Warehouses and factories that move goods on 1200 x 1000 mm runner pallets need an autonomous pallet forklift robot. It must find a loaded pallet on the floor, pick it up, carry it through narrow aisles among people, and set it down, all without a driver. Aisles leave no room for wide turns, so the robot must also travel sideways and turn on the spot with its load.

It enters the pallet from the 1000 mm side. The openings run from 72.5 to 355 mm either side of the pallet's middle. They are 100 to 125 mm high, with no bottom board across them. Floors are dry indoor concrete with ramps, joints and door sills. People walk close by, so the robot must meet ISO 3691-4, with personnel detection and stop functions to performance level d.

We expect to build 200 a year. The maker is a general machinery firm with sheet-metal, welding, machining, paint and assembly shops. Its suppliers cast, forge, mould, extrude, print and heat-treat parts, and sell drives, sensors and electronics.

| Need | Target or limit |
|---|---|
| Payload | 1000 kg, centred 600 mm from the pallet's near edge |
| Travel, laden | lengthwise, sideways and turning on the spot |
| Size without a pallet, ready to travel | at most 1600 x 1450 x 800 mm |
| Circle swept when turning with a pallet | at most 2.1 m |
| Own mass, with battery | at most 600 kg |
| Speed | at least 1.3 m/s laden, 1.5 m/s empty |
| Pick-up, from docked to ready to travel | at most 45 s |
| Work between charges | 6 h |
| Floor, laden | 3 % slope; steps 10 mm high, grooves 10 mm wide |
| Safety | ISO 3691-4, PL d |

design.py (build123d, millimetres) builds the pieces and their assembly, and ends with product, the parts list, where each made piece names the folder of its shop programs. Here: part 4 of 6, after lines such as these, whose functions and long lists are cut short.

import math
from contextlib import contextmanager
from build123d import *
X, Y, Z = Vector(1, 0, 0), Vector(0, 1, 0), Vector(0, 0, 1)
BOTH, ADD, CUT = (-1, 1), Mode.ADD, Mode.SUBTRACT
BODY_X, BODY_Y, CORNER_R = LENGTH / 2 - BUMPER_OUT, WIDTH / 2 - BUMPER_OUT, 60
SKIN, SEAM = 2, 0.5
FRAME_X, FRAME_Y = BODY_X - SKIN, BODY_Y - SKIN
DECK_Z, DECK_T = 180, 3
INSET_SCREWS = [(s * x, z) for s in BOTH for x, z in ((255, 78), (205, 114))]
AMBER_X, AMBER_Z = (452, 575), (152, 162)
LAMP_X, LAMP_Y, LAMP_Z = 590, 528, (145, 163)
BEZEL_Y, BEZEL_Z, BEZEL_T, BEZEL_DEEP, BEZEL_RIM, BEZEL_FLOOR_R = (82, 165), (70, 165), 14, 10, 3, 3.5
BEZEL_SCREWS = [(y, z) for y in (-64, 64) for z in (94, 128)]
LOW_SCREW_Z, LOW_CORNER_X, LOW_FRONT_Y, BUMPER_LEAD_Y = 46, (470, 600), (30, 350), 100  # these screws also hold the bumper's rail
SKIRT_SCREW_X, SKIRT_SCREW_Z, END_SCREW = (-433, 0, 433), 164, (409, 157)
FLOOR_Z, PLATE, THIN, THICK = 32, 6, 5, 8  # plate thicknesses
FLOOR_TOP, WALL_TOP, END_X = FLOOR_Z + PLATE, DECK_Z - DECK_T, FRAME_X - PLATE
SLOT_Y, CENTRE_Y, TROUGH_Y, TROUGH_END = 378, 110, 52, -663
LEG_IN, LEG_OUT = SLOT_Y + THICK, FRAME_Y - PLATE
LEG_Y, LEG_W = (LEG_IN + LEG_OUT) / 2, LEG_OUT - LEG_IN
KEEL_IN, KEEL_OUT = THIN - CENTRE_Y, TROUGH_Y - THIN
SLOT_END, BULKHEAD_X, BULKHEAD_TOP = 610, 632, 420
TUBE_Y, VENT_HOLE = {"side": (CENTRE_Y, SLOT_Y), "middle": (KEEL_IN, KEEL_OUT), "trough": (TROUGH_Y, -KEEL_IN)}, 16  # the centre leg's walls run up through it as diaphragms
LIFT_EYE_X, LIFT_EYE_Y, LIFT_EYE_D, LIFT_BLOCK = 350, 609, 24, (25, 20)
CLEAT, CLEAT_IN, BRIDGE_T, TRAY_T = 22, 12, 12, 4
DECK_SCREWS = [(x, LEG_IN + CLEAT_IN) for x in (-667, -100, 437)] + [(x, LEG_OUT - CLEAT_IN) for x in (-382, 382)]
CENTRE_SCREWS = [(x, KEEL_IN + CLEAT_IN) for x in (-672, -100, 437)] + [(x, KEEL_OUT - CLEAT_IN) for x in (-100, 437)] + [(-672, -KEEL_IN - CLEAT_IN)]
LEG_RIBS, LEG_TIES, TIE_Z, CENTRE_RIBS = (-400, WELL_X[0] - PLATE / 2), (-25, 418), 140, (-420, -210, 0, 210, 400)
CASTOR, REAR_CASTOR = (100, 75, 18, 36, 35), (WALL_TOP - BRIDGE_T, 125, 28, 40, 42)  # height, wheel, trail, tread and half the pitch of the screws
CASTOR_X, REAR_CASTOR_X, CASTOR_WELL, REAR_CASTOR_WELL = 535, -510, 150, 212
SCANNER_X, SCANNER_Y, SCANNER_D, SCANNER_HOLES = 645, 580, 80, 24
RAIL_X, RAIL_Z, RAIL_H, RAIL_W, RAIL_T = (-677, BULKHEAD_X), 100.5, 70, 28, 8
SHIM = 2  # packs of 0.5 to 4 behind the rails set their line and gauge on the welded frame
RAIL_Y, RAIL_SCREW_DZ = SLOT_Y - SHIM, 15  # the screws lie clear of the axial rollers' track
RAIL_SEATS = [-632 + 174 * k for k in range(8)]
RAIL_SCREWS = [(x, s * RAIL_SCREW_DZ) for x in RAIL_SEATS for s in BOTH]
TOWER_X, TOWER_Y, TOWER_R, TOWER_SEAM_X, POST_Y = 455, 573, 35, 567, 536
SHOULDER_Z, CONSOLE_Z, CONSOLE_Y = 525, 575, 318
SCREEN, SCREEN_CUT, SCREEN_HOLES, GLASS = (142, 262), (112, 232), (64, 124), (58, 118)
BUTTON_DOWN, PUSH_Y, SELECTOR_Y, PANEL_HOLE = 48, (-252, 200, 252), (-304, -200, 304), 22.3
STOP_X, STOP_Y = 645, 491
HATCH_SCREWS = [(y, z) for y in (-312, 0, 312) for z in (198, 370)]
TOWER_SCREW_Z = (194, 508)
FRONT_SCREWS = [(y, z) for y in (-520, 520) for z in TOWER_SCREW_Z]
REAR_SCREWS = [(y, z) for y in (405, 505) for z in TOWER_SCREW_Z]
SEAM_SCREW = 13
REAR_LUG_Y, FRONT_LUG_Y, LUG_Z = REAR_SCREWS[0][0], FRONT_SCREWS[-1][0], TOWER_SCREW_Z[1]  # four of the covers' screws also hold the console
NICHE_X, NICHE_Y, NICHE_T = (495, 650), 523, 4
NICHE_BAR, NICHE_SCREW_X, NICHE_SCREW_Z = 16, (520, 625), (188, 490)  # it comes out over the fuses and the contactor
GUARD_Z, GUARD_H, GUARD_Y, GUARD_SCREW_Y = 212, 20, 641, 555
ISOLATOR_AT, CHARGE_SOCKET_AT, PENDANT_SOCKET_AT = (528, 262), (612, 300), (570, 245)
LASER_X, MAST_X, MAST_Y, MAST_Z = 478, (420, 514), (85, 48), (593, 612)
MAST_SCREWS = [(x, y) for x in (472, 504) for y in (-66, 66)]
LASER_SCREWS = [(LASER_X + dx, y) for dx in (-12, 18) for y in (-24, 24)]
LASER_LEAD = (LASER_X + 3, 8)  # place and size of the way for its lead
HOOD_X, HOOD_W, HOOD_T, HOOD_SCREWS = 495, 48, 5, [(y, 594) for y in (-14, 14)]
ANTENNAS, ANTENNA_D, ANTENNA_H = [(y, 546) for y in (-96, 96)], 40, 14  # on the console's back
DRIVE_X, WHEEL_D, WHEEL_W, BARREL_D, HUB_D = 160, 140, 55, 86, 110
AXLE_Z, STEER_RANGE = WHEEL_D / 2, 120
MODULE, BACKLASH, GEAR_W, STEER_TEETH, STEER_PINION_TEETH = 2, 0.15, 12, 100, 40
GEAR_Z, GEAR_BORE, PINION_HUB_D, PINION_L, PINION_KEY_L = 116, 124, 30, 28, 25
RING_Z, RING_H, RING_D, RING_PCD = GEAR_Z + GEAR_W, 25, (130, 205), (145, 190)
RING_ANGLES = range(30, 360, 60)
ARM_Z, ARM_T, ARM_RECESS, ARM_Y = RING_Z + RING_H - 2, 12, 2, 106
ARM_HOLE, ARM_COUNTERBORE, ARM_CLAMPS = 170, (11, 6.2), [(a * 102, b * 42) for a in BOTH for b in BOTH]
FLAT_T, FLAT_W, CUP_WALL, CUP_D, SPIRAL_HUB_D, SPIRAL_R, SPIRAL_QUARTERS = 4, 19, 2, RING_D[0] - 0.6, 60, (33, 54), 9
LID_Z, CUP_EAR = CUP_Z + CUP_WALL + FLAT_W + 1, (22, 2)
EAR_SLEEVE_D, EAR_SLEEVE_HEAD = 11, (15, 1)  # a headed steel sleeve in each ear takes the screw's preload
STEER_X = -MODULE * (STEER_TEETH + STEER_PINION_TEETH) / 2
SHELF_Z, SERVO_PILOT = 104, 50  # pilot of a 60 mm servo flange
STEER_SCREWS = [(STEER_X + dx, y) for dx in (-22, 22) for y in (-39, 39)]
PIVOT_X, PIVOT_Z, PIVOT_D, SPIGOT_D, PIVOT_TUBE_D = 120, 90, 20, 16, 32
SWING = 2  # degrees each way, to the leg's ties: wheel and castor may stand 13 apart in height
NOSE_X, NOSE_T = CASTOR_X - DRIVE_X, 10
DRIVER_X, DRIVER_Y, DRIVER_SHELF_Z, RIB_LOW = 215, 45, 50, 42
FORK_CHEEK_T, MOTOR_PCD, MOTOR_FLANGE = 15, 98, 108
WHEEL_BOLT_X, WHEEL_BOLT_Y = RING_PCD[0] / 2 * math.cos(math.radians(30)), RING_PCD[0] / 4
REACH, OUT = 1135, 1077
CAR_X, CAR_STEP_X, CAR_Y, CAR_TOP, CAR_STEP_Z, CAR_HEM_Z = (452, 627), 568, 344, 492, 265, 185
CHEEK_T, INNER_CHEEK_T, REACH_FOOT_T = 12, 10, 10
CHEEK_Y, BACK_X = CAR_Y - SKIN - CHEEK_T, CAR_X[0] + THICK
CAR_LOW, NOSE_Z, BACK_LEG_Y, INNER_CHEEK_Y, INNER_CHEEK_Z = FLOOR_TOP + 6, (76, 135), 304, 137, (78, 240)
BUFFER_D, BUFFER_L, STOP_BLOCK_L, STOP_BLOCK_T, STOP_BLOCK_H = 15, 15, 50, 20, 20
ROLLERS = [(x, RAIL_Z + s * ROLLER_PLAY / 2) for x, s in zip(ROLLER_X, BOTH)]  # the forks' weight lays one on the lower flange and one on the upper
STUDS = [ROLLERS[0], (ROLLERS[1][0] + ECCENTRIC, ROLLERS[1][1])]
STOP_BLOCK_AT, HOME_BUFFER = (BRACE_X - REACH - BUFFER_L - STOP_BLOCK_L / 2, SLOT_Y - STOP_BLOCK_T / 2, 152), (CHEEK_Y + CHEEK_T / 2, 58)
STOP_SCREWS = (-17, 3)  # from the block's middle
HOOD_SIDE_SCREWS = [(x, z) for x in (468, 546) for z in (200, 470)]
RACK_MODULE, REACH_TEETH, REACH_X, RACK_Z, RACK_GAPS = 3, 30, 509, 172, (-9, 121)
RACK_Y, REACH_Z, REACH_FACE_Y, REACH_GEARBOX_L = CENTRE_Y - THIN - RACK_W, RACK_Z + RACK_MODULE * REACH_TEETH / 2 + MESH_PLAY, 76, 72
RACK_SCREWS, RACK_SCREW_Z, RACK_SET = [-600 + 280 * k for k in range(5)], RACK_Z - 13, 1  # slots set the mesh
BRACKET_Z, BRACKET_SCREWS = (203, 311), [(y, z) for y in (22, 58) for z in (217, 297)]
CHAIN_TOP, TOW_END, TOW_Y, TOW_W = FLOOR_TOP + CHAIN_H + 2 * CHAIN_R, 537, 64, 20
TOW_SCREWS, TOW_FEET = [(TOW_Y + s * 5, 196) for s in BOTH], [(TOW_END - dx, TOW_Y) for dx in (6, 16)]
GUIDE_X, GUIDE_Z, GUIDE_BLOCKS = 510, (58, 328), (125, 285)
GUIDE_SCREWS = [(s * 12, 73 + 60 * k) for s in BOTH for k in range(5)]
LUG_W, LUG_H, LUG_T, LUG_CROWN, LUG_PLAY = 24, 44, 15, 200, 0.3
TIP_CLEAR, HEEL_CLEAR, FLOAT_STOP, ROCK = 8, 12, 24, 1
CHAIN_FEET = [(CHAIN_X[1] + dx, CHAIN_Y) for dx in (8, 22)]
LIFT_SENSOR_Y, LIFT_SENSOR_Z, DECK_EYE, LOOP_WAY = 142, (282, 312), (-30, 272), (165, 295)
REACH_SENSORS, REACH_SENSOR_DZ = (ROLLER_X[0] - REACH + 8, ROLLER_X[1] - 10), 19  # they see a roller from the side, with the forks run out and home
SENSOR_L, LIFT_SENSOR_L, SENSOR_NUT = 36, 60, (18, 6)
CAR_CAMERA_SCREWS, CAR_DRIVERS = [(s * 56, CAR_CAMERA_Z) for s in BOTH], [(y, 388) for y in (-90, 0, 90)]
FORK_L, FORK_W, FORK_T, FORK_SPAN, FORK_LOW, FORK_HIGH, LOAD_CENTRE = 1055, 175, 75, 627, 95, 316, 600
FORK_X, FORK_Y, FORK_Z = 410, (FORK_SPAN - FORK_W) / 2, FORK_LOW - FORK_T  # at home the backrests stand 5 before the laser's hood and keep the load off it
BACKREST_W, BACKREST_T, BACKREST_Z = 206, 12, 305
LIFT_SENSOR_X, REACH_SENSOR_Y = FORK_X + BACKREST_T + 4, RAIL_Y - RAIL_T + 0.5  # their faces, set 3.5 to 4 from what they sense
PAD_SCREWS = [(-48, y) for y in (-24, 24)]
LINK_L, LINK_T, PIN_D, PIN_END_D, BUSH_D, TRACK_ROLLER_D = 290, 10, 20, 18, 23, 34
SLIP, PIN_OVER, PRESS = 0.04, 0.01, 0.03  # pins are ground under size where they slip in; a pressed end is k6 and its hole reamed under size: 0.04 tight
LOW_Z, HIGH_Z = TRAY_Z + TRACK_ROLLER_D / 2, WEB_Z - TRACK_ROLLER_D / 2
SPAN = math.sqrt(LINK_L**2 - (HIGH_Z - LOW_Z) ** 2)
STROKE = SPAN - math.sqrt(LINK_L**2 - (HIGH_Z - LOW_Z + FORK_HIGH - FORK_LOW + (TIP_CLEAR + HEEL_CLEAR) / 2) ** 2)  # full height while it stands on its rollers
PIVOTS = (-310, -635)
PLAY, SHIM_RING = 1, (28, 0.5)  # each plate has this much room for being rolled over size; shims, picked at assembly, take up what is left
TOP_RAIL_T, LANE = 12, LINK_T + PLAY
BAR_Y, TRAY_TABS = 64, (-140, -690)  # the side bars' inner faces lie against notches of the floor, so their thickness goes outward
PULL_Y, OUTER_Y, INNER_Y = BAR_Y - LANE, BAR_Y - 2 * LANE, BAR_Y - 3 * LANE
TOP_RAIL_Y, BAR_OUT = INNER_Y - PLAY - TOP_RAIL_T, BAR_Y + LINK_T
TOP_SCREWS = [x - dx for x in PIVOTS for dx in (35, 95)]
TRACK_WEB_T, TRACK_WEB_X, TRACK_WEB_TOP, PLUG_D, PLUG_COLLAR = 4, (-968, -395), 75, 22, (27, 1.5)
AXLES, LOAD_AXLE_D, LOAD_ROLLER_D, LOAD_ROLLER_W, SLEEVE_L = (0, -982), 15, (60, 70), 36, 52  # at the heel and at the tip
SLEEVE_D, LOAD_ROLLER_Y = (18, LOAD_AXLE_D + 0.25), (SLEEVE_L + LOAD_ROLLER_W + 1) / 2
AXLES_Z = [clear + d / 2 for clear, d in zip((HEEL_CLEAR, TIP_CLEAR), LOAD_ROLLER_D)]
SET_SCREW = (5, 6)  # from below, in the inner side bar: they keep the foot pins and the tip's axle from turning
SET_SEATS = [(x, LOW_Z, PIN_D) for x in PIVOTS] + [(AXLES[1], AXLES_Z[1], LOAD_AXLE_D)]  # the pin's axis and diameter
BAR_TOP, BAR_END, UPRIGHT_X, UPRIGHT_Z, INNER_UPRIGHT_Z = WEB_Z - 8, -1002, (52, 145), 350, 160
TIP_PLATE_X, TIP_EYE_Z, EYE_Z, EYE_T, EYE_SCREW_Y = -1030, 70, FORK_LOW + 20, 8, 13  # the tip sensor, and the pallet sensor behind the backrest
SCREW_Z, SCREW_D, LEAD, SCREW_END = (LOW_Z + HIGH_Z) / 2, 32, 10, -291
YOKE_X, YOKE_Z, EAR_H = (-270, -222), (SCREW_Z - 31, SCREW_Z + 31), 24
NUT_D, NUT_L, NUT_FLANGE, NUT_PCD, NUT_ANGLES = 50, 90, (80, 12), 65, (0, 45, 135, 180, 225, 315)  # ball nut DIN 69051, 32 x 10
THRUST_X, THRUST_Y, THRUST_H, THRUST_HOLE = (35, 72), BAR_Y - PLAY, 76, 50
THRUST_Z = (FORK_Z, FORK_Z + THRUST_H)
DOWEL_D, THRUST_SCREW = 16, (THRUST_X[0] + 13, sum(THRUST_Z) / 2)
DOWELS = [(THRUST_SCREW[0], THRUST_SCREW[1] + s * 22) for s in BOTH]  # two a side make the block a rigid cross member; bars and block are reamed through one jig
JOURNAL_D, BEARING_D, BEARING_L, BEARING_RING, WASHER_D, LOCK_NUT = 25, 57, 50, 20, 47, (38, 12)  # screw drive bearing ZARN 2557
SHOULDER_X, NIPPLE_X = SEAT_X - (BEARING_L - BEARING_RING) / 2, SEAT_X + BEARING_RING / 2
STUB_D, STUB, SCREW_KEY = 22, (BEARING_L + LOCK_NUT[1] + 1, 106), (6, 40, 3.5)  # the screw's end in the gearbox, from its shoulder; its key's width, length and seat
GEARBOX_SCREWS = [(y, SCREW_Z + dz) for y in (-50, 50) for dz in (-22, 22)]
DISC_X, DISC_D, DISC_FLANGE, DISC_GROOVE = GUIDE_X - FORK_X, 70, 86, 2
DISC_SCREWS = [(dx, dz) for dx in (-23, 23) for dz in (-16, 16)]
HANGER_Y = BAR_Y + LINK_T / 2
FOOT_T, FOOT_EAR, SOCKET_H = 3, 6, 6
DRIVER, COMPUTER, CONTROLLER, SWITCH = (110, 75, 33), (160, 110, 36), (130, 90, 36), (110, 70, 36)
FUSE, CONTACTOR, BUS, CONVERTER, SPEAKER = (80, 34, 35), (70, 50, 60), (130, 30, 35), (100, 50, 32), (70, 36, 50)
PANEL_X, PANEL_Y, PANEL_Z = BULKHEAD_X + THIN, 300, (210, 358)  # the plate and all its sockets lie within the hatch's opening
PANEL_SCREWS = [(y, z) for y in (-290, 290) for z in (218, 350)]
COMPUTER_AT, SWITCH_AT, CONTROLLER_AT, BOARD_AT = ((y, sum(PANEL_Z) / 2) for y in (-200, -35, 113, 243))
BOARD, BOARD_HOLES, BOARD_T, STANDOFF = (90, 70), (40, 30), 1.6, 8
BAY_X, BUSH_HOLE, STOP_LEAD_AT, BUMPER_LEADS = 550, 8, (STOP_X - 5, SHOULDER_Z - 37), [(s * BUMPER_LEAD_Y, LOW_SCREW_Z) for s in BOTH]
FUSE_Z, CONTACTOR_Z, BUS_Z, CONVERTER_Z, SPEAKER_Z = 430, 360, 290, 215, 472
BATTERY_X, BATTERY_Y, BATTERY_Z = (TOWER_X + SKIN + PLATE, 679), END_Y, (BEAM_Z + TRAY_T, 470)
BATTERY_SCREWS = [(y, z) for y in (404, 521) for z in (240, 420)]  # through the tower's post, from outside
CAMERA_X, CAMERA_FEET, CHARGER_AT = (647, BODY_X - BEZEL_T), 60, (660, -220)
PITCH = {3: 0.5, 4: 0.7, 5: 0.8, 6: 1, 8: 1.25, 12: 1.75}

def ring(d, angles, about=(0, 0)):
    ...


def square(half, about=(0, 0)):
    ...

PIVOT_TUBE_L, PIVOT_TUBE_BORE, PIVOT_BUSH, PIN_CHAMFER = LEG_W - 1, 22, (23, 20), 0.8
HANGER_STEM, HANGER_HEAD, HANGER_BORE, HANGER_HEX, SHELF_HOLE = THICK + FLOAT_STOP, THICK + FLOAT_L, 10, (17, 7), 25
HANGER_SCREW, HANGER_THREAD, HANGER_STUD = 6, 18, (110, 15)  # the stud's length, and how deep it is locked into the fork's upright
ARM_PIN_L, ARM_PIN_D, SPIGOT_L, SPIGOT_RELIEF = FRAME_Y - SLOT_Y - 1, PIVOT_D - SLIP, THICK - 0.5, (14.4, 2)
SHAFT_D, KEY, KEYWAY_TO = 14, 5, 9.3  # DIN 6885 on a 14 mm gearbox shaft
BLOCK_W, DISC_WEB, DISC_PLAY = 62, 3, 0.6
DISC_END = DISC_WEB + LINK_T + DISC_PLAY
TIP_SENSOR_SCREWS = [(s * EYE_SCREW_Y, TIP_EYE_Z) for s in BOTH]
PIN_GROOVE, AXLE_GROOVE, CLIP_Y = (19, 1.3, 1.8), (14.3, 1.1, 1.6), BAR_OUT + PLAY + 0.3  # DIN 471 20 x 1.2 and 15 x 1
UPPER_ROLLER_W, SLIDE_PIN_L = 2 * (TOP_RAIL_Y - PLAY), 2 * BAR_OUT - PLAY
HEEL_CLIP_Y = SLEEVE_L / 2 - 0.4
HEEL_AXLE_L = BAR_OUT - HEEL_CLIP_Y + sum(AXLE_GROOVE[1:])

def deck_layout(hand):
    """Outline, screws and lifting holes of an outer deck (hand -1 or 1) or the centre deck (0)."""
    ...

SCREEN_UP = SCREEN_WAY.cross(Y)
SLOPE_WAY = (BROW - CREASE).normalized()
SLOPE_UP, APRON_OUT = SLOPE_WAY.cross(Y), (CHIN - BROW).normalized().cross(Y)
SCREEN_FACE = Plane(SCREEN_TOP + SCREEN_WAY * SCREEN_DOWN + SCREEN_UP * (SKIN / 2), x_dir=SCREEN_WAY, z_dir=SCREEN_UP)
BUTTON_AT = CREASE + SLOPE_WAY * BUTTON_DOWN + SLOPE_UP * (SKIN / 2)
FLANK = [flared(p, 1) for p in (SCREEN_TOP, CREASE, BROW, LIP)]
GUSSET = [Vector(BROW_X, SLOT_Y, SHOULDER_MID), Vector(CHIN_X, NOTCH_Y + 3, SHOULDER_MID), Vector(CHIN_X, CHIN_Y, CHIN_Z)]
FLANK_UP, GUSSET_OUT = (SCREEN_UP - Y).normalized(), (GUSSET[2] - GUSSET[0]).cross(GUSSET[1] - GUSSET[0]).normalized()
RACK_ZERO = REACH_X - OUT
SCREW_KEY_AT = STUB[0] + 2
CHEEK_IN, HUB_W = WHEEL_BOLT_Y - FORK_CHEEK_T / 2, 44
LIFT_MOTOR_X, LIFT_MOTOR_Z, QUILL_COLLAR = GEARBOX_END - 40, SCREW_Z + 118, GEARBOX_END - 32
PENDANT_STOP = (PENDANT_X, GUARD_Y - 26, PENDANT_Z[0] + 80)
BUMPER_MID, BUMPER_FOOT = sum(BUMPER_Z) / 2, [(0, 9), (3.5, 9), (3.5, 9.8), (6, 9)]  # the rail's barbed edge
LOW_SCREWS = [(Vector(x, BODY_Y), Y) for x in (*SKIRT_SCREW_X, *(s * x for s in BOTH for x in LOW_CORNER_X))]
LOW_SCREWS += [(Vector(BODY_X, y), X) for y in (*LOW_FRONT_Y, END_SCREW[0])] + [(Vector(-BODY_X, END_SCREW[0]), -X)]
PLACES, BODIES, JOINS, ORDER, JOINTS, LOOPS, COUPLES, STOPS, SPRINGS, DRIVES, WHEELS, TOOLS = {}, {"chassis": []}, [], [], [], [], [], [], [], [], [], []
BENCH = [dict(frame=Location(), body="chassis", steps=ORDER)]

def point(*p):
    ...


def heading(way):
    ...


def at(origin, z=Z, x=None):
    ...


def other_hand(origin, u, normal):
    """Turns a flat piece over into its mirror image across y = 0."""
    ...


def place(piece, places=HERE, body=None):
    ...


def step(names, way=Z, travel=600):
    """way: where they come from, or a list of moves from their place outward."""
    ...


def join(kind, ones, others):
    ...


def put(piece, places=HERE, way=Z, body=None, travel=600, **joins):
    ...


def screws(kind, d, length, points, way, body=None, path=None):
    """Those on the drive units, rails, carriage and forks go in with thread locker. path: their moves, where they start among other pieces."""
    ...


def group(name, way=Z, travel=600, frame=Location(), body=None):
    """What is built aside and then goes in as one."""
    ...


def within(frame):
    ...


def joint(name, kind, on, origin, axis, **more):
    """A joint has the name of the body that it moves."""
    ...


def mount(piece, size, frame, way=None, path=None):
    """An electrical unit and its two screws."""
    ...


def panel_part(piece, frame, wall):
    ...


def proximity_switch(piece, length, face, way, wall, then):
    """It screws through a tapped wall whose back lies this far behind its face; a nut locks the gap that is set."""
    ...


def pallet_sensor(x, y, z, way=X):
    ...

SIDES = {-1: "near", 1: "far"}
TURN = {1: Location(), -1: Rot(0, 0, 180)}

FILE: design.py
def build_frame():
    floor = put("Floor plate")
    keel = put("Centre wall", [Pos(0, KEEL_IN, 0), Pos(0, TROUGH_Y, 0)], weld=floor)
    put("Centre rib", [Pos(x, 0, 0) for x in CENTRE_RIBS], weld=(floor, keel))
    rack_wall = put("Rack wall", [Pos(0, CENTRE_Y, 0)], weld=floor)
    put("Centre end plate", weld=(floor, keel, rack_wall))
    tubes = put("Middle tube", weld=keel) + put("Trough tube", weld=(keel[1:], rack_wall))
    tube = {-1: put("Torsion tube", [Pos(0, -sum(TUBE_Y["side"]), 0)], weld=keel[:1]), 1: put("Torsion tube", weld=rack_wall)}
    bulkhead = put("Bulkhead", weld=(floor, keel, rack_wall, tubes, *tube.values()))
    inner = {s: put(f"{SIDES[s].title()} slot wall", weld=(floor, bulkhead, tube[s])) for s in BOTH}
    outer = {s: put(piece, weld=floor) for s, piece in zip(BOTH, ("Near outer wall", "Outer wall"))}
    for s in BOTH:
        walls = (inner[s], outer[s])
        sole = put("Leg floor", [Pos(0, 0, FLOOR_Z + PLATE / 2) * Rot(90 - 90 * s, 0, 0)], -Z, weld=walls)
        ribs = put("Leg rib", [Pos(x, 0, 0) * TURN[s] for x in LEG_RIBS], weld=(sole, *walls))
        put("Leg tie", [Pos(x, 0, 0) * TURN[s] for x in LEG_TIES], weld=walls)
        end = put("Leg end plate", [Pos(PLATE / 2 - FRAME_X, 0, 0) * TURN[s]], weld=(sole, inner[s]))
        put(f"{SIDES[s].title()} bridge", weld=(*walls, ribs[:1], end))
        put("Cleat", [Location((x, s * y, WALL_TOP), 90 - 90 * s) for x, y in DECK_SCREWS[1:] if y < LEG_Y], weld=inner[s])
        put("Cleat", [Location((x, s * y, WALL_TOP), 90 + 90 * s) for x, y in DECK_SCREWS[1:] if y > LEG_Y], weld=outer[s])
        put("Lifting block", [Pos(k * LIFT_EYE_X, s * LIFT_EYE_Y, WALL_TOP) for k in BOTH], weld=outer[s])
    for wall, (y, turn) in zip([*keel, *rack_wall], ((KEEL_IN + CLEAT_IN, 0), (KEEL_OUT - CLEAT_IN, 180), (-KEEL_IN - CLEAT_IN, 180))):
        put("Cleat", [Location((*p, WALL_TOP), turn) for p in CENTRE_SCREWS if p[1] == y], weld=[wall])
    front = put("Front plate", weld=(floor, inner[-1], inner[1]))
    put("Tower tie", weld=(inner[-1], inner[1]))
    hands = {1: Location(), -1: other_hand(Vector(0, 0, WALL_TOP + DECK_T / 2), X, Z)}
    sills = {}
    for s, piece, shelf in zip(BOTH, ("Battery post", "Tower post"), ("Battery tray", "Bay floor")):
        post = put(piece, weld=(inner[s], outer[s]))
        put(shelf, weld=(inner[s], post, front))
        sills[s] = put(f"{SIDES[s].title()} sill", [hands[s]], s * Y, weld=(post, front, outer[s]))
    put("Seam post", weld=sills[-1])
    put("Niche bar", [Pos(0, 0, z) for z in NICHE_SCREW_Z], Y, weld=(post, front))


def build_castor(piece, sizes, s, x, y, on):
    """Returns the places of its screws."""
    height, d, trail = sizes[:3]
    fork, wheels = f"{piece.lower()} {SIDES[s]}", f"{piece.lower()} wheels {SIDES[s]}"
    with within(Pos(x, y, 0)):
        tyres = place(f"{piece} wheels", [at((-trail, 0, d / 2), Y)], wheels)
        step(place(f"{piece} plate") + place(f"{piece} fork", body=fork) + tyres, -Z)
        joint(fork, "hinge", on, (0, 0, height - 14), Z)
        joint(wheels, "hinge", fork, (-trail, 0, d / 2), Y)
        WHEELS.append([wheels, tyres[0]])
    return square(sizes[-1], (x, y))


def fix_pinion(frame, body):
    with within(frame):
        put("Shaft washer", [Pos(0, 0, PINION_L)], body=body, travel=10)
        screws("Button", 5, 12, [(0, 0, PINION_L + 1.2)], Z, body)


def build_drive(s):
    arm, steer, wheel, pinion = (f"{part} {SIDES[s]}" for part in ("rocker", "steer", "wheel", "steering pinion"))
    frame, axle = Pos(DRIVE_X, s * LEG_Y, 0), at((0, 0, AXLE_Z), s * Y, X)
    half_tooth = Rot(0, 0, 180 / STEER_PINION_TEETH)
    with group(f"drive unit {SIDES[s]}", -Z, frame=frame, body=arm):
        plates = [put(piece) for piece in ("Motor shelf", "Arm plate", "Driver shelf", "Castor bridge")]
        ribs = [name for k in BOTH for name in put("Arm rib", [Pos(0, k * (ARM_Y + THICK / 2), 0)], k * Y, weld=tuple(plates))]
        tube = put("Pivot tube", [at((PIVOT_X, -PIVOT_TUBE_L / 2, PIVOT_Z), Y)], Y, weld=ribs)
        for k in BOTH:
            put("Pivot bush", [at((PIVOT_X, k * PIVOT_TUBE_L / 2, PIVOT_Z), -k * Y)], k * Y, press=tube)
        screws("Button", 8, 20, [(*p, CASTOR[0] + NOSE_T) for p in build_castor("Castor", CASTOR, s, NOSE_X, 0, arm)], Z)
        for k in BOTH:  # the wheel motor's driver on the inside, the steering's on the outside
            mount("Servo driver", DRIVER, Pos(DRIVER_X, k * s * DRIVER_Y, DRIVER_SHELF_Z + THIN))
        step(place("Slewing ring outer", [Pos(0, 0, RING_Z)]) + place("Slewing ring inner", [Pos(0, 0, RING_Z)], steer), -Z)
        screws("Cap", 6, 16, [(*p, ARM_Z + ARM_T - ARM_COUNTERBORE[1]) for p in ring(RING_PCD[1], RING_ANGLES)], Z)
        gear = put("Steering gear", [Pos(0, 0, GEAR_Z)], -Z, steer)
        screws("Sunk", 8, 25, [(0, k * RING_PCD[0] / 2, GEAR_Z) for k in BOTH], -Z, steer)
        with group(f"wheel {SIDES[s]}", -Z, body=steer):
            motor, hub = place("Traction motor", [axle]), place("Traction hub", [axle], wheel)
            step(motor + hub)
            tyre = put("Drive tyre", [axle], Y, wheel, press=hub)
            for k in BOTH:
                put("Wheel cheek", [Pos(0, k * WHEEL_BOLT_Y, 0)], k * Y)
                screws("Cap", 5, 20, [(x, k * (CHEEK_IN + FORK_CHEEK_T), z) for x, z in ring(MOTOR_PCD, range(45, 360, 90), (0, AXLE_Z))], k * Y)
        screws("Cap", 8, 40, [(a * WHEEL_BOLT_X, b * WHEEL_BOLT_Y, GEAR_Z - 14) for a in BOTH for b in BOTH], -Z, steer)
        put("Cable cup", [TURN[s]], body=steer)
        put("Ear sleeve", [Pos(0, k * RING_PCD[0] / 2, RING_Z + RING_H) for k in BOTH], body=steer)
        screws("Button", 8, 12, [(0, k * RING_PCD[0] / 2, RING_Z + RING_H + CUP_EAR[1] + EAR_SLEEVE_HEAD[1]) for k in BOTH], Z, steer)
        put("Cable hub")
        screws("Button", 5, 12, [(*p, LID_Z + CUP_WALL) for p in ARM_CLAMPS[2:]], Z)
        seat = Pos(STEER_X, 0, GEAR_Z) * half_tooth
        small = put("Steering pinion", [seat], [X * -60, Z * 200], pinion)
        with group(f"steering motor {SIDES[s]}", -Z):
            case, output = place("Steering gearbox", [Pos(STEER_X, 0, SHELF_Z)]), place("Steering output", [Pos(STEER_X, 0, SHELF_Z) * half_tooth], pinion)
            step(case + output + place("Steering servo", [at((STEER_X - 75, 0, SHELF_Z - 34), -X, s * Y)]))
            with within(seat):
                put("Pinion key", [Pos(SHAFT_D / 2 - 3, 0, 1)], X, pinion)
        screws("Cap", 5, 16, [(*p, SHELF_Z - 8) for p in STEER_SCREWS], -Z)
        fix_pinion(seat, pinion)
    with within(frame):
        put("Arm pin", [at((PIVOT_X, s * (LEG_IN - SPIGOT_L - LEG_Y), PIVOT_Z), s * Y)], s * Y)
        joint(arm, "hinge", "chassis", (PIVOT_X, 0, PIVOT_Z), Y, range=[-SWING, SWING], holds_by="load")  # the floor sets it
        joint(steer, "hinge", arm, (0, 0, RING_Z + RING_H / 2), Z, range=[-STEER_RANGE, STEER_RANGE])
        joint(pinion, "hinge", arm, (STEER_X, 0, SHELF_Z), Z)
        joint(wheel, "hinge", steer, (0, 0, AXLE_Z), Y)
    STOPS.extend({"joint": arm, "at": k * SWING, "between": [ribs[0], f"Leg tie-{s + 2 + (k < 0)}"]} for k in BOTH)
    COUPLES.append({"follows": pinion, "drive": steer, "ratio": -STEER_TEETH / STEER_PINION_TEETH, "between": small + gear})
    # steering: 0.64 N m and 3000 rpm through 64:1 and 2.5:1, and the driver limits the peak
    # traction: 3.2 N m, 9.3 peak, through 15:1; 3000 rpm are 1.5 m/s laden, and 3460 rpm 1.7 m/s empty. Laden, each wheel bears 3.5 kN, and a step of 10 asks 125 N m.
    DRIVES.append({"joint": steer, "by": case + output, "rated": 80, "peak": 130, "speed": 110})
    DRIVES.append({"joint": wheel, "by": motor + hub, "rated": 45, "peak": 130, "speed": 1385, "brake": True})
    WHEELS.append([wheel, tyre[0]])


def build_scissors(n, tray, slider):
    """Both scissors of a fork on their top rails."""
    top, across_y = f"fork top {n}", lambda x, y, z, k=1: at((x, y, z), k * Y)
    sets = [(x, f"inner links {n} {k}", f"outer links {n} {k}") for k, x in enumerate(PIVOTS, 1)]
    rails = []
    for k in BOTH:
        rails += put("Top rail", [Pos(0, k * (TOP_RAIL_Y + TOP_RAIL_T / 2), 0)], k * Y, top)
        put("Pin bush", [across_y(x, k * (TOP_RAIL_Y + 1), HIGH_Z, k) for x in PIVOTS], k * Y, top, press=rails[-1:])
    for x, inner, outer in sets:
        far, middle = x - SPAN, (x - SPAN / 2, (LOW_Z + HIGH_Z) / 2)
        with group(f"upper roller {outer}", body=outer):  # it turns on its pin
            wheel = put("Upper roller", [across_y(far, 0, HIGH_Z)])
            for k in BOTH:
                put("Pin bush", [across_y(far, k * UPPER_ROLLER_W / 2, HIGH_Z, -k)], k * Y, press=wheel)
        for piece, body, lane, foot, head, bushes, pins in (("Inner", inner, INNER_Y, far, x, [(far, LOW_Z), middle], [(x, HIGH_Z)]), ("Outer", outer, OUTER_Y, x, far, [(x, LOW_Z)], [middle, (far, HIGH_Z)])):
            shafts = put(f"{piece} pin", [across_y(u, 0, z) for u, z in pins], Y, body)
            for k in BOTH:
                put("Shim ring", [across_y(pins[0][0], k * (lane - (PLAY + SHIM_RING[1]) / 2), pins[0][1], k)], k * Y, body)
                link = put(f"{piece} link", [at((foot, k * (lane + LINK_T / 2), LOW_Z), Y, Vector(head - foot, 0, HIGH_Z - LOW_Z))], k * Y, body, press=shafts)
                put("Pin bush", [across_y(u, k * lane, z, k) for u, z in bushes], k * Y, body, press=link)
        joint(outer, "hinge", tray, (x, 0, LOW_Z), Y)
        joint(inner, "hinge", slider, (far, 0, LOW_Z), Y)
        LOOPS.append({"between": [inner, outer], "at": point(middle[0], 0, middle[1]), "axis": heading(Y)})
    joint(top, "hinge", sets[0][1], (PIVOTS[0], 0, HIGH_Z), Y)
    LOOPS.append({"between": [top, sets[1][1]], "at": point(PIVOTS[1], 0, HIGH_Z), "axis": heading(Y)})
    LOOPS.extend({"between": [top, outer], "type": "slot", "at": point(x - SPAN, 0, HIGH_Z), "axis": heading(Y), "along": heading(X)} for x, _, outer in sets)


def circlips(piece, shafts, places, along, body=None):
    for k in BOTH:
        put(piece, [at((x, k * (CLIP_Y + 0.05), z), k * Y, along * -k) for x, z in places], k * Y, body, snap=shafts)


def build_tray(s, n):
    """Returns its side bars and track webs."""
    floor = put("Tray floor")
    bars = {k: put("Outer side bar" if k == s else "Inner side bar", [Pos(0, k * HANGER_Y, 0)], weld=floor) for k in BOTH}
    webs = {k: put("Track web", [Pos(0, k * (BAR_OUT + TRACK_WEB_T / 2), 0)], k * Y, weld=(floor, bars[k])) for k in BOTH}
    put("Guide lug", [Pos(DISC_X, -s * (BAR_OUT + LUG_T / 2), GUIDE_BLOCKS[0])], -s * Y, weld=bars[-s])
    heel, tip = zip(AXLES, AXLES_Z)
    for piece, (x, z) in (("Heel roller", heel), ("Load roller", tip)):
        for k in BOTH:
            wheel = f"{piece.lower()} {n} {(k + 3) // 2}"
            put(piece, [at((x, k * LOAD_ROLLER_Y, z), Y)], -Z, wheel)
            joint(wheel, "hinge", f"tray {n}", (x, k * LOAD_ROLLER_Y, z), Y)
    for k in BOTH:
        stub = put("Heel axle", [at((heel[0], k * (BAR_OUT - HEEL_AXLE_L), heel[1]), k * Y)], k * Y, press=bars[k])
        put("Axle circlip", [at((heel[0], k * (HEEL_CLIP_Y - 0.05), heel[1]), -k * Y, Z * k)], [Y * (-10 * k), Z * 200], snap=stub)
    put("Axle sleeve", [at((tip[0], 0, tip[1]), Y)], -Z)
    circlips("Axle circlip", put("Load axle", [at((tip[0], 0, tip[1]), Y)], Y), [tip], Z)
    return bars, webs


def build_fork(s):
    n = SIDES[s]
    runner, tray, slider, spindle, top = (f"{part} {n}" for part in ("float", "tray", "lift", "lift screw", "fork top"))
    along = lambda x, way=X: at((x, 0, SCREW_Z), way, Y)
    with group(f"fork {n}", -Z, frame=Pos(FORK_X, s * FORK_Y, 0), body=tray):
        bars, webs = build_tray(s, n)
        for k in BOTH:  # they turn on their pins
            for x in PIVOTS:
                with group(f"lower roller {n} {k} {x}", [Y * (-20 * k), Z * 200], frame=at((x - SPAN, k * (HANGER_Y - PLAY / 2), LOW_Z), k * Y), body=slider):
                    wheel = put("Lower roller")
                    put("Pin bush", [Pos(0, 0, -LINK_T / 2)], press=wheel)
        with group(f"screw set {n}", body=slider):
            put("Yoke")
            shaft, nut = place("Ball screw", [along(SHOULDER_X)], spindle), place("Ball nut", [along(YOKE_X[0])])
            step(shaft + nut, -X)
            screws("Cap", 8, 25, [(YOKE_X[0] - NUT_FLANGE[1], y, z) for y, z in ring(NUT_PCD, NUT_ANGLES, (0, SCREW_Z))], -X)
            with group(f"thrust block {n}", X, body=tray):
                housing = put("Thrust block")
                step(place("Screw bearing outer", [along(SHOULDER_X)]) + place("Screw bearing inner", [along(SHOULDER_X)], spindle), X)
                put("Screw seal", [along(THRUST_X[0])], -X, press=housing)
                put("Grease nipple", [at((NIPPLE_X, 0, THRUST_Z[1]), Z, -X)])
            put("Lock nut", [along(SHOULDER_X + BEARING_L)], X, spindle)
            put("Screw key", [along(SHOULDER_X) * Pos(STUB_D / 2 - SCREW_KEY[2], 0, SCREW_KEY_AT)], Y, spindle)
            for k in BOTH:
                put("Pull bar", [Pos(0, k * (PULL_Y + LINK_T / 2), 0)], k * Y)
        for k in BOTH:
            put("Thrust shim", [Pos(0, k * (THRUST_Y + PLAY / 2), 0)])
            put("Dowel", [at((x, k * (BAR_OUT - 16), z), k * Y) for x, z in DOWELS], k * Y, press=housing)
            screws("Button", 8, 25, [(THRUST_SCREW[0], k * BAR_OUT, THRUST_SCREW[1])], k * Y)
        with group(f"scissors {n}"):
            build_scissors(n, tray, slider)
        put("Shim ring", [at((x, k * (lane - (PLAY + SHIM_RING[1]) / 2), LOW_Z), k * Y) for x in PIVOTS for k in BOTH for lane in (PULL_Y, BAR_Y)])
        circlips("Circlip", put("Foot pin", [at((x, 0, LOW_Z), Y) for x in PIVOTS], Y), [(x, LOW_Z) for x in PIVOTS], X)
        put("Set screw", [at((x, -s * HANGER_Y, z - (d - SLIP) / 2 - SET_SCREW[1]), -Z) for x, z, d in SET_SEATS], -Z)
        put("Slide pin", [at((x - SPAN, 0, LOW_Z), Y) for x in PIVOTS], Y, slider)
        for k in BOTH:
            put("Track plug", [at((x - SPAN, k * BAR_OUT, LOW_Z), k * Y) for x in PIVOTS], k * Y, press=webs[k])
        guide, face = (at((DISC_X, s * y, 0), -s * Y, Z) for y in (CHEEK_Y - FORK_Y, BAR_OUT + DISC_WEB))
        discs = put("Fork disc", [face * Pos(z, 0, 0) for z in GUIDE_BLOCKS], s * Y, runner)
        step(place("Guide rail", [guide], "reach") + place("Guide block", [guide * Pos(z, 0, 0) for z in GUIDE_BLOCKS], runner), s * Y)
        put("Disc cover", [face], [Y * (-20 * s), Z * 400], runner)
        with within(face):
            screws("Cap", 6, 25, [(z + dz, dx, DISC_END + THIN) for z in GUIDE_BLOCKS for dx, dz in DISC_SCREWS], Z, runner)
        case, output = place("Lift gearbox"), place("Lift output", [along(SHOULDER_X)], spindle)
        step(case + output + place("Lift servo", [at((LIFT_MOTOR_X, 0, LIFT_MOTOR_Z), Z, -s * Y)]), X)
        screws("Cap", 6, 16, [(THRUST_X[1] + 8, y, z) for y, z in GEARBOX_SCREWS], X)
        put("Hanger stud", [Pos(DISC_X, s * HANGER_Y, UPRIGHT_Z - HANGER_STUD[1] + HANGER_STUD[0] / 2)])
        with group(f"top channel {n}", body=top):
            channel = put("Fork top")
            put("Backrest", weld=channel)
            nose = put("Tip plate", way=-Z, weld=channel)
            put("Grommet", [at((TIP_PLATE_X + PLATE, 0, TIP_EYE_Z), -X)], X, travel=20, press=nose)
            put("Tip sensor", way=-X)
            screws("Cap", 3, 16, [(TIP_PLATE_X - 12, y, z) for y, z in TIP_SENSOR_SCREWS], -X)
            pallet_sensor(BACKREST_T, 0, EYE_Z)
            put("Heel pad")
            screws("Sunk", 3, 8, [(*p, FORK_LOW + 3) for p in PAD_SCREWS], Z)
        screws("Sunk", 6, 16, [(x, k * (TOP_RAIL_Y + TOP_RAIL_T / 2), FORK_LOW) for x in TOP_SCREWS for k in BOTH], Z, top)
        joint(runner, "slide", "reach", (DISC_X, s * (BAR_OUT + 20), sum(GUIDE_BLOCKS) / 2), Z, range=[-FLOAT_STOP, 0])  # on a level floor its rollers land first
        joint(tray, "hinge", runner, (DISC_X, s * HANGER_Y, GUIDE_BLOCKS[0]), Y, range=[0, ROCK], holds_by="load")
        joint(slider, "slide", tray, (PIVOTS[0] - SPAN, 0, LOW_Z), X, range=[0, round(STROKE, 2)])
        joint(spindle, "hinge", tray, (SHOULDER_X + BEARING_L / 2, 0, SCREW_Z), X)
        TOOLS.append({"on": channel[0], "at": point(-LOAD_CENTRE, 0, FORK_LOW), "payload_kg": 500})
    screws("Sunk", 6, 20, [(GUIDE_X + dx, s * (CHEEK_Y + CHEEK_T), z) for dx, z in GUIDE_SCREWS], s * Y)
    hook = Vector(GUIDE_X, s * (FORK_Y + HANGER_Y), UPRIGHT_Z)
    spring = put("Float spring", [Pos(hook + Z * THICK)])
    put("Spring hanger", [Pos(hook)], body=tray)
    SPRINGS.append({"copy": spring[0], "from": ["reach", point(*(hook + Z * THICK))], "to": [tray, point(*(hook + Z * HANGER_HEAD))]})
    STOPS.extend({"joint": slider, "at": end, "between": wheel + bars[1]} for end in (0, round(STROKE, 2)))
    STOPS.extend({"joint": tray, "at": end, "between": bars[s] + discs[1:]} for end in (0, ROCK))
    COUPLES.append({"follows": spindle, "drive": slider, "ratio": -360 / LEAD, "between": shaft + nut, "unit": True})
    # 2.4 N m and 3000 rpm through 45:1 on a lead of 10; the driver holds the peak to half the nut's static rating.
    # Full load would ask 49 kN at the very bottom; the fork first rises 5 to the pallet and sinks 10 onto its rollers, so it takes the weight with 33 kN, and with 3 kN at the top.
    # The nut's 162 mm give 231 mm of lift in 14.6 s: 16 mm/s over the stroke, and 20 mm/s empty at 3800 rpm.
    DRIVES.append({"joint": slider, "by": case + output, "rated": 54000, "peak": 60000, "speed": 11, "brake": True})

def build_carriage():
    """Returns its brace and its far cheek, which meet the buffers."""
    run_out, up = Pos(-OUT, 0, 0), Z * 600
    with group("carriage", -X, 1500, run_out, "reach"):
        back = put("Carriage back")
        cheeks = {}
        for s in BOTH:
            cheeks[s] = put(f"{SIDES[s].title()} cheek", [Pos(0, s * (CHEEK_Y + CHEEK_T / 2), 0)], s * Y, weld=back)
            put("Float shelf", [Pos(0, 0, UPRIGHT_Z + THICK / 2) * Rot(90 - 90 * s, 0, 0)], -s * Y, travel=200, weld=(back, cheeks[s]))
        inner = put("Inner cheek", [Pos(0, s * (INNER_CHEEK_Y + INNER_CHEEK_T / 2), 0) for s in BOTH], X, weld=back)
        brace = put("Carriage brace", way=X, weld=(inner, *cheeks.values()))
        put("Carriage tie", way=X, weld=(brace, *cheeks.values()))
        for s in BOTH:
            put("Nose gusset", [Pos(0, 0, NOSE_Z[1] - 1 - PLATE / 2) * Rot(90 - 90 * s, 0, 0)], X, weld=(brace, cheeks[s]))
        put("Grommet", [at((CAR_X[0], s * LOOP_WAY[0], LOOP_WAY[1]), X) for s in BOTH], -X, press=back)
        for s in BOTH:  # the rings turn on their studs
            rear, front = ([at((x, s * (CHEEK_Y + CHEEK_T), z), s * Y, X)] for x, z in ROLLERS)
            step(place("Plain stud", rear) + place("Plain ring", rear), s * Y)  # tightened, with thread locker, before the fork covers its socket
            build_fork(s)
            step(place("Roller stud", front) + place("Roller ring", front), s * Y)
            put("Roller nut", [at((STUDS[1][0], s * CHEEK_Y, STUDS[1][1]), -s * Y, X)], [Y * (-12 * s), X * 200])
    with within(run_out):
        BENCH[-1]["body"] = "reach"
        put("Chain bracket")
        screws("Button", 4, 12, [(CAR_X[0], y, z) for y, z in TOW_SCREWS], -X)
        screws("Cap", 3, 6, [(*p, CHAIN_TOP + 3) for p in TOW_FEET], Z)
        face, seat = at((REACH_X, REACH_FACE_Y, REACH_Z), Y, -Z), at((REACH_X, RACK_Y, REACH_Z), Y, -Z)
        with group("reach motor"):
            put("Reach foot", way=-Y, weld=put("Reach bracket"))
            case, output = place("Reach gearbox", [face]), place("Reach output", [face], "reach pinion")
            step(case + output + place("Reach servo", [at((REACH_X, REACH_FACE_Y - REACH_GEARBOX_L, REACH_Z), -Y, Z)]), -Y)
            screws("Sunk", 5, 16, [(x, REACH_FACE_Y + THICK, z) for x, z in ring(70, range(45, 360, 90), (REACH_X, REACH_Z))], Y)
            put("Pinion key", [seat * Pos(SHAFT_D / 2 - 3, 0, 1)], -Z, "reach pinion")
            wheel = put("Reach pinion", [seat], Y, "reach pinion")
            fix_pinion(seat, "reach pinion")
        screws("Cap", 8, 16, [(CAR_X[0], y, z) for y, z in BRACKET_SCREWS], -X)
        pallet_sensor(BACK_X, *DECK_EYE, [X * 10, up])
        for s in BOTH:
            for z in LIFT_SENSOR_Z:
                proximity_switch("Lift switch", LIFT_SENSOR_L, (LIFT_SENSOR_X, s * LIFT_SENSOR_Y, z), X, BACK_X - LIFT_SENSOR_X, up)
        for y, z in CAR_DRIVERS:
            mount("Servo driver", DRIVER, at((BACK_X, y, z), X, Z), Z, [Z * 60, X * 600])
        put("Pallet camera", way=[X * 30, up])
        screws("Cap", 4, 10, [(BACK_X + FOOT_T, y, z) for y, z in CAR_CAMERA_SCREWS], X)
        with group("carriage housing", [X * 250, up]):
            put("Carriage front", way=X, weld=put("Carriage hood"))
        for s in BOTH:
            screws("Button", 5, 10, [(x, s * CAR_Y, z) for x, z in HOOD_SIDE_SCREWS], s * Y)
        joint("reach", "slide", "chassis", (GUIDE_X, 0, RAIL_Z), X, range=[OUT - REACH, OUT])  # from the forks run right out to home
        joint("reach pinion", "hinge", "reach", (REACH_X, REACH_FACE_Y, REACH_Z), Y)
    COUPLES.append({"follows": "reach pinion", "drive": "reach", "ratio": 360 / (math.pi * RACK_MODULE * REACH_TEETH), "between": [*wheel, "Rack-1"]})
    # 1.27 N m and 3000 rpm through 50:1 on a pinion of 90, and the driver limits the peak; laden forks on a 3 % slope ask 560 N
    DRIVES.append({"joint": "reach", "by": case + output, "rated": 1250, "peak": 1500, "speed": 280, "brake": True})
    return brace, cheeks[1]


def build_end_stops():
    """They sit over the rails' open ends, and go in behind the carriage. Returns the far one's buffer."""
    x, y, z = STOP_BLOCK_AT
    for s in BOTH:
        centre = Vector(x, s * y, z)
        with group(f"end stop {SIDES[s]}", -X):
            put("Stop block", [at(centre - Y * (STOP_BLOCK_T / 2), Y, X)])
            buffer = put("Buffer", [at(centre + X * (STOP_BLOCK_L / 2), X)], X)
        screws("Cap", 6, 25, [(x + dx, s * LEG_IN, z) for dx in STOP_SCREWS], s * Y)
    return buffer


def build_electrics():
    for piece, size, z in (("Converter", CONVERTER, CONVERTER_Z), ("Bus block", BUS, BUS_Z), ("Contactor", CONTACTOR, CONTACTOR_Z), ("Main fuse", FUSE, FUSE_Z), ("Speaker", SPEAKER, SPEAKER_Z)):
        mount(piece, size, at((BAY_X, LEG_IN, z), Y, X), Z)
    with group("niche", Y):
        put("Niche")
        put("Isolator", [at((ISOLATOR_AT[0], NICHE_Y, ISOLATOR_AT[1]), Y, X)], -Y)
        put("Panel nut", [at((ISOLATOR_AT[0], NICHE_Y + NICHE_T, ISOLATOR_AT[1]), -Y, X)], Y)
        for piece, (x, z) in (("Charging socket", CHARGE_SOCKET_AT), ("Panel socket", PENDANT_SOCKET_AT)):
            panel_part(piece, at((x, NICHE_Y + NICHE_T, z), Y, X), NICHE_T)
    screws("Button", 5, 10, [(x, NICHE_Y + NICHE_T, z) for x in NICHE_SCREW_X for z in NICHE_SCREW_Z], Y)
    for s in BOTH:
        put("Grommet", [at((STOP_LEAD_AT[0], s * SLOT_Y, STOP_LEAD_AT[1]), s * Y)], [Y * (-20 * s), Z * 200], press=[f"{SIDES[s].title()} slot wall-1"])
    put("Grommet", [at((END_X, y, z), X) for y, z in BUMPER_LEADS], [X * -20, Z * 600], press=["Front plate-1"])
    put("Front camera")
    screws("Button", 4, 12, [(sum(CAMERA_X) / 2, s * CAMERA_FEET, FLOOR_Z) for s in BOTH], -Z)
    put("Charging block", [Pos(*CHARGER_AT, FLOOR_Z)], -Z)
    screws("Button", 4, 12, [(CHARGER_AT[0], CHARGER_AT[1] + s * 62, FLOOR_Z - 8) for s in BOTH], -Z)
    with group("electrical plate", X):
        put("Electrical plate")
        face = PANEL_X + PLATE
        for piece, size, (y, z) in (("Computer", COMPUTER, COMPUTER_AT), ("Safety controller", CONTROLLER, CONTROLLER_AT), ("Network switch", SWITCH, SWITCH_AT)):
            mount(piece, size, at((face, y, z), X, -Y))
        with within(at((face, *BOARD_AT), X, Y)):
            corners = [(a * BOARD_HOLES[0], b * BOARD_HOLES[1]) for a in BOTH for b in BOTH]
            put("Standoff", [Pos(*p, 0) for p in corners])
            put("Supply board", [Pos(0, 0, STANDOFF)])
            screws("Cap", 3, 6, [(*p, STANDOFF + BOARD_T) for p in corners], Z)
    screws("Cap", 5, 10, [(PANEL_X + PLATE, y, z) for y, z in PANEL_SCREWS], X)
    put("Battery")
    screws("Sunk", 6, 16, [(TOWER_X + SKIN, -y, z) for y, z in BATTERY_SCREWS], -X)
    for a in BOTH:
        for b in BOTH:
            out = Vector(a, b).normalized()
            with within(at((a * SCANNER_X, b * SCANNER_Y, 0), Z, out)):
                put("Scanner", way=X)
                screws("Button", 4, 12, [(0, k * SCANNER_HOLES, FLOOR_Z) for k in BOTH], -Z)


def build_console():
    with group("console"):
        top = put("Console top")
        face = put("Console face", way=SLOPE_UP, weld=top)
        plate = put("Screen plate", way=SCREEN_UP, weld=(top, face))
        for piece, corners, normal, others in (("Screen flank", FLANK, FLANK_UP, (plate, face)), ("Console gusset", GUSSET, GUSSET_OUT, (face, top))):
            put(piece, way=normal, travel=30, weld=others)
            put(piece, [other_hand(corners[0], corners[1] - corners[0], normal)], Vector(normal.X, -normal.Y, normal.Z), travel=30, weld=others)
        put("Console back", way=-X, weld=top)
        put("Console lug", [Pos(x, s * y, LUG_Z) for x, y in ((BATTERY_X[0] + PLATE / 2, REAR_LUG_Y), (END_X - PLATE / 2, FRONT_LUG_Y)) for s in BOTH], -Z, weld=top)
        put("Antenna", [at((TOWER_X, y, z), -X) for y, z in ANTENNAS], -X)
        put("Switch nut", [at((TOWER_X + SKIN, y, z), X) for y, z in ANTENNAS], X, travel=15)
        with within(Location(SCREEN_FACE)):
            case, glass = place("Screen case"), place("Screen glass")
            step(case + glass)
            join("glue", glass, case)
            screws("Cap", 3, 6, [(a * SCREEN_HOLES[0], b * SCREEN_HOLES[1], -SKIN) for a in BOTH for b in BOTH], -Z)
        for piece, row in (("Push button", PUSH_Y), ("Selector", SELECTOR_Y)):
            for y in row:
                panel_part(piece, at(BUTTON_AT + Y * y, SLOPE_UP, SLOPE_WAY), SKIN)
        for s in BOTH:
            with within(Pos(STOP_X, s * STOP_Y, SHOULDER_Z + 2)):
                put("Stop collar", [Pos(0, 0, -2)])
                step(place("Estop body") + place("Estop head"))
                put("Estop nut", [Pos(0, 0, -2)], -Z)
                put("Estop contacts", way=-Z)
        put("Laser base")
        screws("Button", 5, 25, [(*p, MAST_Z[0]) for p in MAST_SCREWS], Z)
        put("Mast nut", [at((*p, CONSOLE_Z - SKIN), -Z) for p in MAST_SCREWS], -Z)
        put("Grommet", [Pos(LASER_LEAD[0], 0, CONSOLE_Z - SKIN)], -Z, press=top)
        step(place("Laser body", [Pos(LASER_X, 0, MAST_Z[1])]) + place("Laser dome", [Pos(LASER_X, 0, MAST_Z[1])]))
        screws("Cap", 4, 45, [(*p, CONSOLE_Z - SKIN) for p in LASER_SCREWS], -Z)
        put("Laser hood", way=-X)
        screws("Button", 4, 12, [(MAST_X[0] - HOOD_T, y, z) for y, z in HOOD_SCREWS], -X)
    for s in BOTH:
        screws("Button", 5, 14, [(TOWER_X, s * REAR_LUG_Y, LUG_Z)], -X)


def build_covers():
    for s in BOTH:
        with within(TURN[s]):
            put("Side skirt", way=Y)
            screws("Button", 5, 8, [(x, BODY_Y, SKIRT_SCREW_Z) for x in SKIRT_SCREW_X], Y)
            with group(f"inset {SIDES[s]}", Y):
                put("Inset rim", way=Y, weld=put("Side inset", way=Y))
            screws("Button", 4, 6, [(x, FRAME_Y + 1, z) for x, z in INSET_SCREWS], Y)
        for a in BOTH:
            with group(f"corner {SIDES[s]} {(a + 3) // 2}", Vector(a, s).normalized(), frame=TURN[a]):
                hand = a * s
                cover = put("Left corner cover" if hand > 0 else "Right corner cover")
                put("Corner lamp", [Pos(0, 0, sum(LAMP_Z) / 2) * Rot(90 - 90 * hand, 0, 0)], Vector(-1, -hand).normalized(), glue=cover)
                put("Amber lamp", [at((sum(AMBER_X) / 2, hand * FRAME_Y, sum(AMBER_Z) / 2), hand * Y, X)], -hand * Y, glue=cover)
            screws("Button", 5, 8, [(a * BODY_X, s * END_SCREW[0], END_SCREW[1])], a * X)
    put("Tower front", way=X)
    for y, z in FRONT_SCREWS:
        screws("Button", 5, 14 if z == LUG_Z else 8, [(BODY_X, y, z)], X)
    screws("Button", 5, 8, [(TOWER_SEAM_X + k * SEAM_SCREW, -TOWER_Y, z) for k in BOTH for z in TOWER_SCREW_Z], -Y)
    put("Hatch", way=X)
    screws("Button", 5, 8, [(BODY_X, y, z) for y, z in HATCH_SCREWS], X)
    put("Front bezel", way=X)
    screws("Button", 4, 10, [(BODY_X - BEZEL_DEEP, y, z) for y, z in BEZEL_SCREWS], X)
    for s in BOTH:
        seat = [Pos(0, 0, BUMPER_MID) * Rot(90 - 90 * s, 0, 0)]
        rail = put("Bumper rail", seat, s * Y)
        for p, way in LOW_SCREWS:
            out = Vector(way.X, s * way.Y)
            screws("Button", 5, 10, [Vector(p.X, s * p.Y, LOW_SCREW_Z) + out * SKIN], out)
        put("Bumper", seat, s * Y, snap=rail)
    put("Cable guard", way=Y)
    for k, x in zip(BOTH, NICHE_X):
        screws("Button", 4, 8, [(x - k * (SEAM + NICHE_T + 3), GUARD_SCREW_Y + dy, GUARD_Z) for dy in (-6, 6)], -k * X)
    case, keys, stop = place("Pendant case"), place("Pendant keys"), place("Pendant stop", [at(PENDANT_STOP, Y)])
    step(case + keys + stop, Y)
    join("press", stop, keys)
    join("glue", keys, case)
    join("magnet", case, ["Niche-1"])


def build_deck(piece, hand):
    put(piece, way=[Z * 1.5, X * -1400] if not hand else Z)
    screws("Sunk", 4, 10, [(*p, DECK_Z) for p in deck_layout(hand)[1]], Z)


def build_robot():
    build_frame()
    put("Rack", [Pos(RACK_ZERO, RACK_Y, RACK_Z)], [Z * 100, X * -1400])
    screws("Button", 6, 16, [(x, CENTRE_Y, RACK_SCREW_Z) for x in RACK_SCREWS], Y)
    buffers = put("Buffer", [at((BULKHEAD_X, s * HOME_BUFFER[0], HOME_BUFFER[1]), -X) for s in BOTH], [X * -100, Z * 600])
    for s in BOTH:
        build_drive(s)
        screws("Sunk", 8, 20, [(*p, WALL_TOP) for p in build_castor("Rear castor", REAR_CASTOR, s, REAR_CASTOR_X, s * LEG_Y, "chassis")], Z)
        put("Rail shim", [Pos(x, s * (RAIL_Y + SHIM / 2), RAIL_Z) for x in RAIL_SEATS], -s * Y, travel=100)
        put("Reach rail", [Pos(0, s * RAIL_Y, RAIL_Z) * Rot(90 - 90 * s, 0, 0)], -X, travel=1400)
        screws("Sunk", 6, 20, [(x, s * (RAIL_Y - RAIL_T), RAIL_Z + dz) for x, dz in RAIL_SCREWS], -s * Y)
    for x in REACH_SENSORS:
        proximity_switch("Proximity switch", SENSOR_L, (x, REACH_SENSOR_Y, RAIL_Z + REACH_SENSOR_DZ), Y, LEG_IN - REACH_SENSOR_Y, Y * 400)
    step(place("Drag chain") + place("Drag chain end", body="reach"))
    screws("Button", 4, 10, [(*p, FLOOR_Z) for p in CHAIN_FEET], -Z)
    build_deck("Centre deck", 0)
    brace, cheek = build_carriage()
    STOPS.append({"joint": "reach", "at": OUT, "between": cheek + buffers[1:]})
    STOPS.append({"joint": "reach", "at": OUT - REACH, "between": brace + build_end_stops()})
    build_electrics()
    for s in BOTH:
        build_deck(f"{SIDES[s].title()} deck", s)
        put(f"{SIDES[s].title()} tower cover", way=[X * -5, Z * 600])
        screws("Button", 5, 8, [(TOWER_X, s * y, z) for y, z in REAR_SCREWS if (y, z) != (REAR_LUG_Y, LUG_Z)], -X)
    build_console()
    build_covers()


build_robot()

# ---------------------------------------------------------------- the pieces
S355, S235, DC01, CRMO, C45, ALU = "structural steel S355", "mild steel S235", "steel DC01", "alloy steel 42CrMo4", "steel C45", "aluminium 6061-T6"
WHITE, DARK, GREY, BLACK, TREAD, BRIGHT, OXIDE = "#f0f0f0 paint", "#4a4a4c paint", "#606062 paint", "#262628 paint", "#9c9c9e paint", "bright steel", "blackened steel"
MADE = {
    (S355, DARK): ["Floor plate", "Leg floor", "Near slot wall", "Far slot wall", "Near outer wall", "Outer wall", "Centre wall", "Rack wall", "Centre end plate", "Leg end plate", "Front plate", "Bulkhead",
                   "Torsion tube", "Middle tube", "Trough tube", "Tower tie", "Bay floor", "Near sill", "Far sill",
                   "Battery post", "Tower post", "Seam post", "Niche bar", "Leg rib", "Leg tie", "Centre rib", "Near bridge", "Far bridge", "Battery tray", "Cleat", "Lifting block",
                   "Arm plate", "Arm rib", "Motor shelf", "Driver shelf", "Castor bridge", "Pivot tube",
                   "Carriage back", "Near cheek", "Far cheek", "Inner cheek", "Carriage brace", "Nose gusset", "Carriage tie", "Float shelf", "Reach bracket", "Reach foot", "Laser hood"],
    (S235, DARK): ["Niche", "Chain bracket", "Heel pad"],
    (S355, BLACK): ["Fork top", "Backrest", "Tray floor", "Inner side bar", "Outer side bar", "Track web", "Guide lug", "Tip plate"],
    (S355, OXIDE): ["Stop block", "Wheel cheek", "Inner link", "Outer link", "Top rail", "Disc cover"],
    (DC01, OXIDE): ["Rail shim", "Thrust shim"],
    (C45, OXIDE): ["Reach rail", "Steering gear", "Steering pinion", "Reach pinion", "Spring hanger", "Fork disc", "Lower roller", "Upper roller", "Axle sleeve", "Track plug"],
    (CRMO, OXIDE): ["Yoke", "Thrust block", "Pull bar", "Heel axle"],
    (CRMO, "ground steel"): ["Foot pin", "Slide pin", "Outer pin", "Inner pin", "Load axle", "Arm pin"],
    (DC01, WHITE): ["Side skirt", "Left corner cover", "Right corner cover", "Tower front", "Near tower cover", "Far tower cover", "Hatch"],
    (DC01, GREY): ["Side inset", "Inset rim", "Carriage hood", "Carriage front", "Console top", "Console face", "Screen plate", "Screen flank", "Console gusset", "Console back"],
    (S235, GREY): ["Console lug"],
    (S235, TREAD): ["Near deck", "Far deck", "Centre deck"],
    (S355, "#f0cc38 paint"): ["Cable guard"],
    (ALU, DARK): ["Laser base"],
    (ALU, "aluminium"): ["Electrical plate"],
    ("ABS", "#4a4a4c plastic"): ["Front bezel"],
    ("ASA", "black plastic"): ["Cable cup", "Cable hub"],
    ("spring steel", "blue paint"): ["Float spring"],
    ("FR4", "green"): ["Supply board"],
}


def threads(d, starts, way, depth, male=False, pitch=None):
    return [{"male": male, "d": d, "pitch": pitch or PITCH[d], "from": list(Vector(*p)), "to": list(Vector(*p) + way * depth)} for p in starts]


def bought(name, material, finish, grams, *thread_lists, **more):
    return {"bought": name, "material": material, "finish": finish, "grams": grams, **({"threads": sum(thread_lists, [])} if thread_lists else {}), **more}


ZERO = [(0, 0, 0)]
M22 = threads(22, [(0, 0, -0.5)], -Z, 12, True, 1.5)
SLEWING = "sealed crossed roller slewing ring 130 x 205 x 25, tapped rings"
SCREW_BEARING = "needle and axial roller bearing for screw drives ZARN 2557, 25 x 57 x 50, 86 kN static"
COMBINED, PLAIN_COMBINED = (f"combined track roller bearing 52.5 with axial roller, {kind} M20 x 1.5 stud" for kind in ("eccentric", "plain"))
GUIDE = "wide profile rail 27 (42 x 15), 270 long, two rows tapped from below, with two carriages, each 21.6 kN and 470 N m of roll static"
BALL_SCREW = "ball screw and nut 32 x 10 with wipers, thread 325 long, end machined, 47 kN, 120 kN static"
SWIVEL, REAR_SWIVEL = "low twin-wheel swivel castor 75 x 36, polyurethane, 100 high, tapped plate, 700 kg", "twin-wheel swivel castor 125 x 40, polyurethane, 165 high, tapped plate, 900 kg"
TRACTION = "wheel hub servo motor 48 V 1000 W with planetary reducer 15:1, brake, safety encoder and lip seals"
STEERING = "servo gear motor 48 V 200 W with right-angle planetary gearbox 64:1 and absolute safety encoder"
REACHING = "servo gear motor 48 V 400 W with planetary gearbox 50:1, brake and absolute encoder"
LIFTING = "servo gear motor 48 V 750 W with right-angle planetary gearbox 45:1, hollow shaft, 3.2 N m brake and absolute encoder"
STOP_BUTTON, LASER = "emergency stop button 22 mm, 40 mm head, twist release, 2 NC", "3D navigation lidar 360 x 59 degrees, 24 V 7 W, Ethernet"
MONITOR, PENDANT = "touch screen 10.4 inch, 24 V 8 W, panel mount", "hand pendant 24 V with stop button and a holding magnet of 100 N"
CHAIN = "drag chain 20 x 32, bend radius 50, with steel end brackets"
BOUGHT = {
    "Pin bush": bought("wrapped composite bush 20 x 23 x 10", "bronze", "bronze", 8),
    "Pivot bush": bought("wrapped composite bush 20 x 23 x 20", "bronze", "bronze", 16),
    "Shaft washer": bought("large or penny washer M5, 20 x 1.2, zinc steel", "steel", "zinc steel", 3),
    "Ear sleeve": bought("headed compression limiter for M8, 8.4 x 11 x 2, head 15 x 1, zinc steel", "steel", "zinc steel", 1.6),
    "Shim ring": bought("shim ring DIN 988 20 x 28 x 0.5", "steel", BRIGHT, 1.2),
    "Hanger stud": bought("stud bolt DIN 976 M6 x 110, 10.9", "steel", OXIDE, 20, threads(HANGER_SCREW, [(0, 0, -HANGER_STUD[0] / 2)], Z, HANGER_STUD[0], True)),
    "Dowel": bought("hardened dowel pin with puller thread ISO 8735 16 m6 x 32", "steel", BRIGHT, 44),
    "Circlip": bought("shaft circlip DIN 471 20 x 1.2, groove 19 x 1.3", "spring steel", "blackened spring steel", 1.3),
    "Axle circlip": bought("shaft circlip DIN 471 15 x 1, groove 14.3 x 1.1", "spring steel", "blackened spring steel", 0.7),
    "Pinion key": bought("parallel key DIN 6885 A 5 x 5 x 25", "steel", BRIGHT, 5),
    "Screw key": bought("parallel key DIN 6885 A 6 x 6 x 40", "steel", BRIGHT, 11),
    "Screw seal": bought("radial shaft lip seal 47 x 62 x 6, NBR", "rubber NBR", "black rubber", 14),
    "Grease nipple": bought("grease nipple DIN 71412 C M6 x 1, 90 degrees", "steel", "zinc steel", 8, threads(6, ZERO, -Z, 5.5, True)),
    "Panel nut": bought("panel nut M22 x 1.5", "pa6", "grey plastic", 2, threads(22, ZERO, -Z, 5, pitch=1.5)),
    "Standoff": bought("male-female hexagon standoff M3 x 8 + 5.5, brass", "brass", "brass", 2, threads(3, ZERO, -Z, 5.5, True), threads(3, [(0, 0, STANDOFF)], -Z, 6)),
    "Slewing ring outer": bought(SLEWING, "bearing steel", "ground steel", 1800, threads(6, [(*p, RING_H) for p in ring(RING_PCD[1], RING_ANGLES)], -Z, RING_H)),
    "Slewing ring inner": bought(SLEWING, "bearing steel", "ground steel", 1700, threads(8, [(*p, 0) for p in ring(RING_PCD[0], RING_ANGLES)], Z, RING_H)),
    "Screw bearing outer": bought(SCREW_BEARING, "bearing steel 100Cr6", "ground steel", 230),
    "Screw bearing inner": bought(SCREW_BEARING, "bearing steel 100Cr6", "ground steel", 300),
    "Lock nut": bought("precision lock nut ZM 25, M25 x 1.5, 38 x 12, with locking pegs", "steel", BRIGHT, 55, threads(JOURNAL_D, ZERO, Z, LOCK_NUT[1], pitch=1.5)),
    "Roller nut": {"bought": "ISO4035 M20x1.5", "finish": "zinc steel"},
    "Switch nut": {"bought": "ISO4035 M12x1", "finish": "zinc steel"},
    "Set screw": {"bought": "ISO4026 M5x6", "finish": OXIDE},
    "Mast nut": {"bought": "ISO4035 M5", "finish": "zinc steel"},
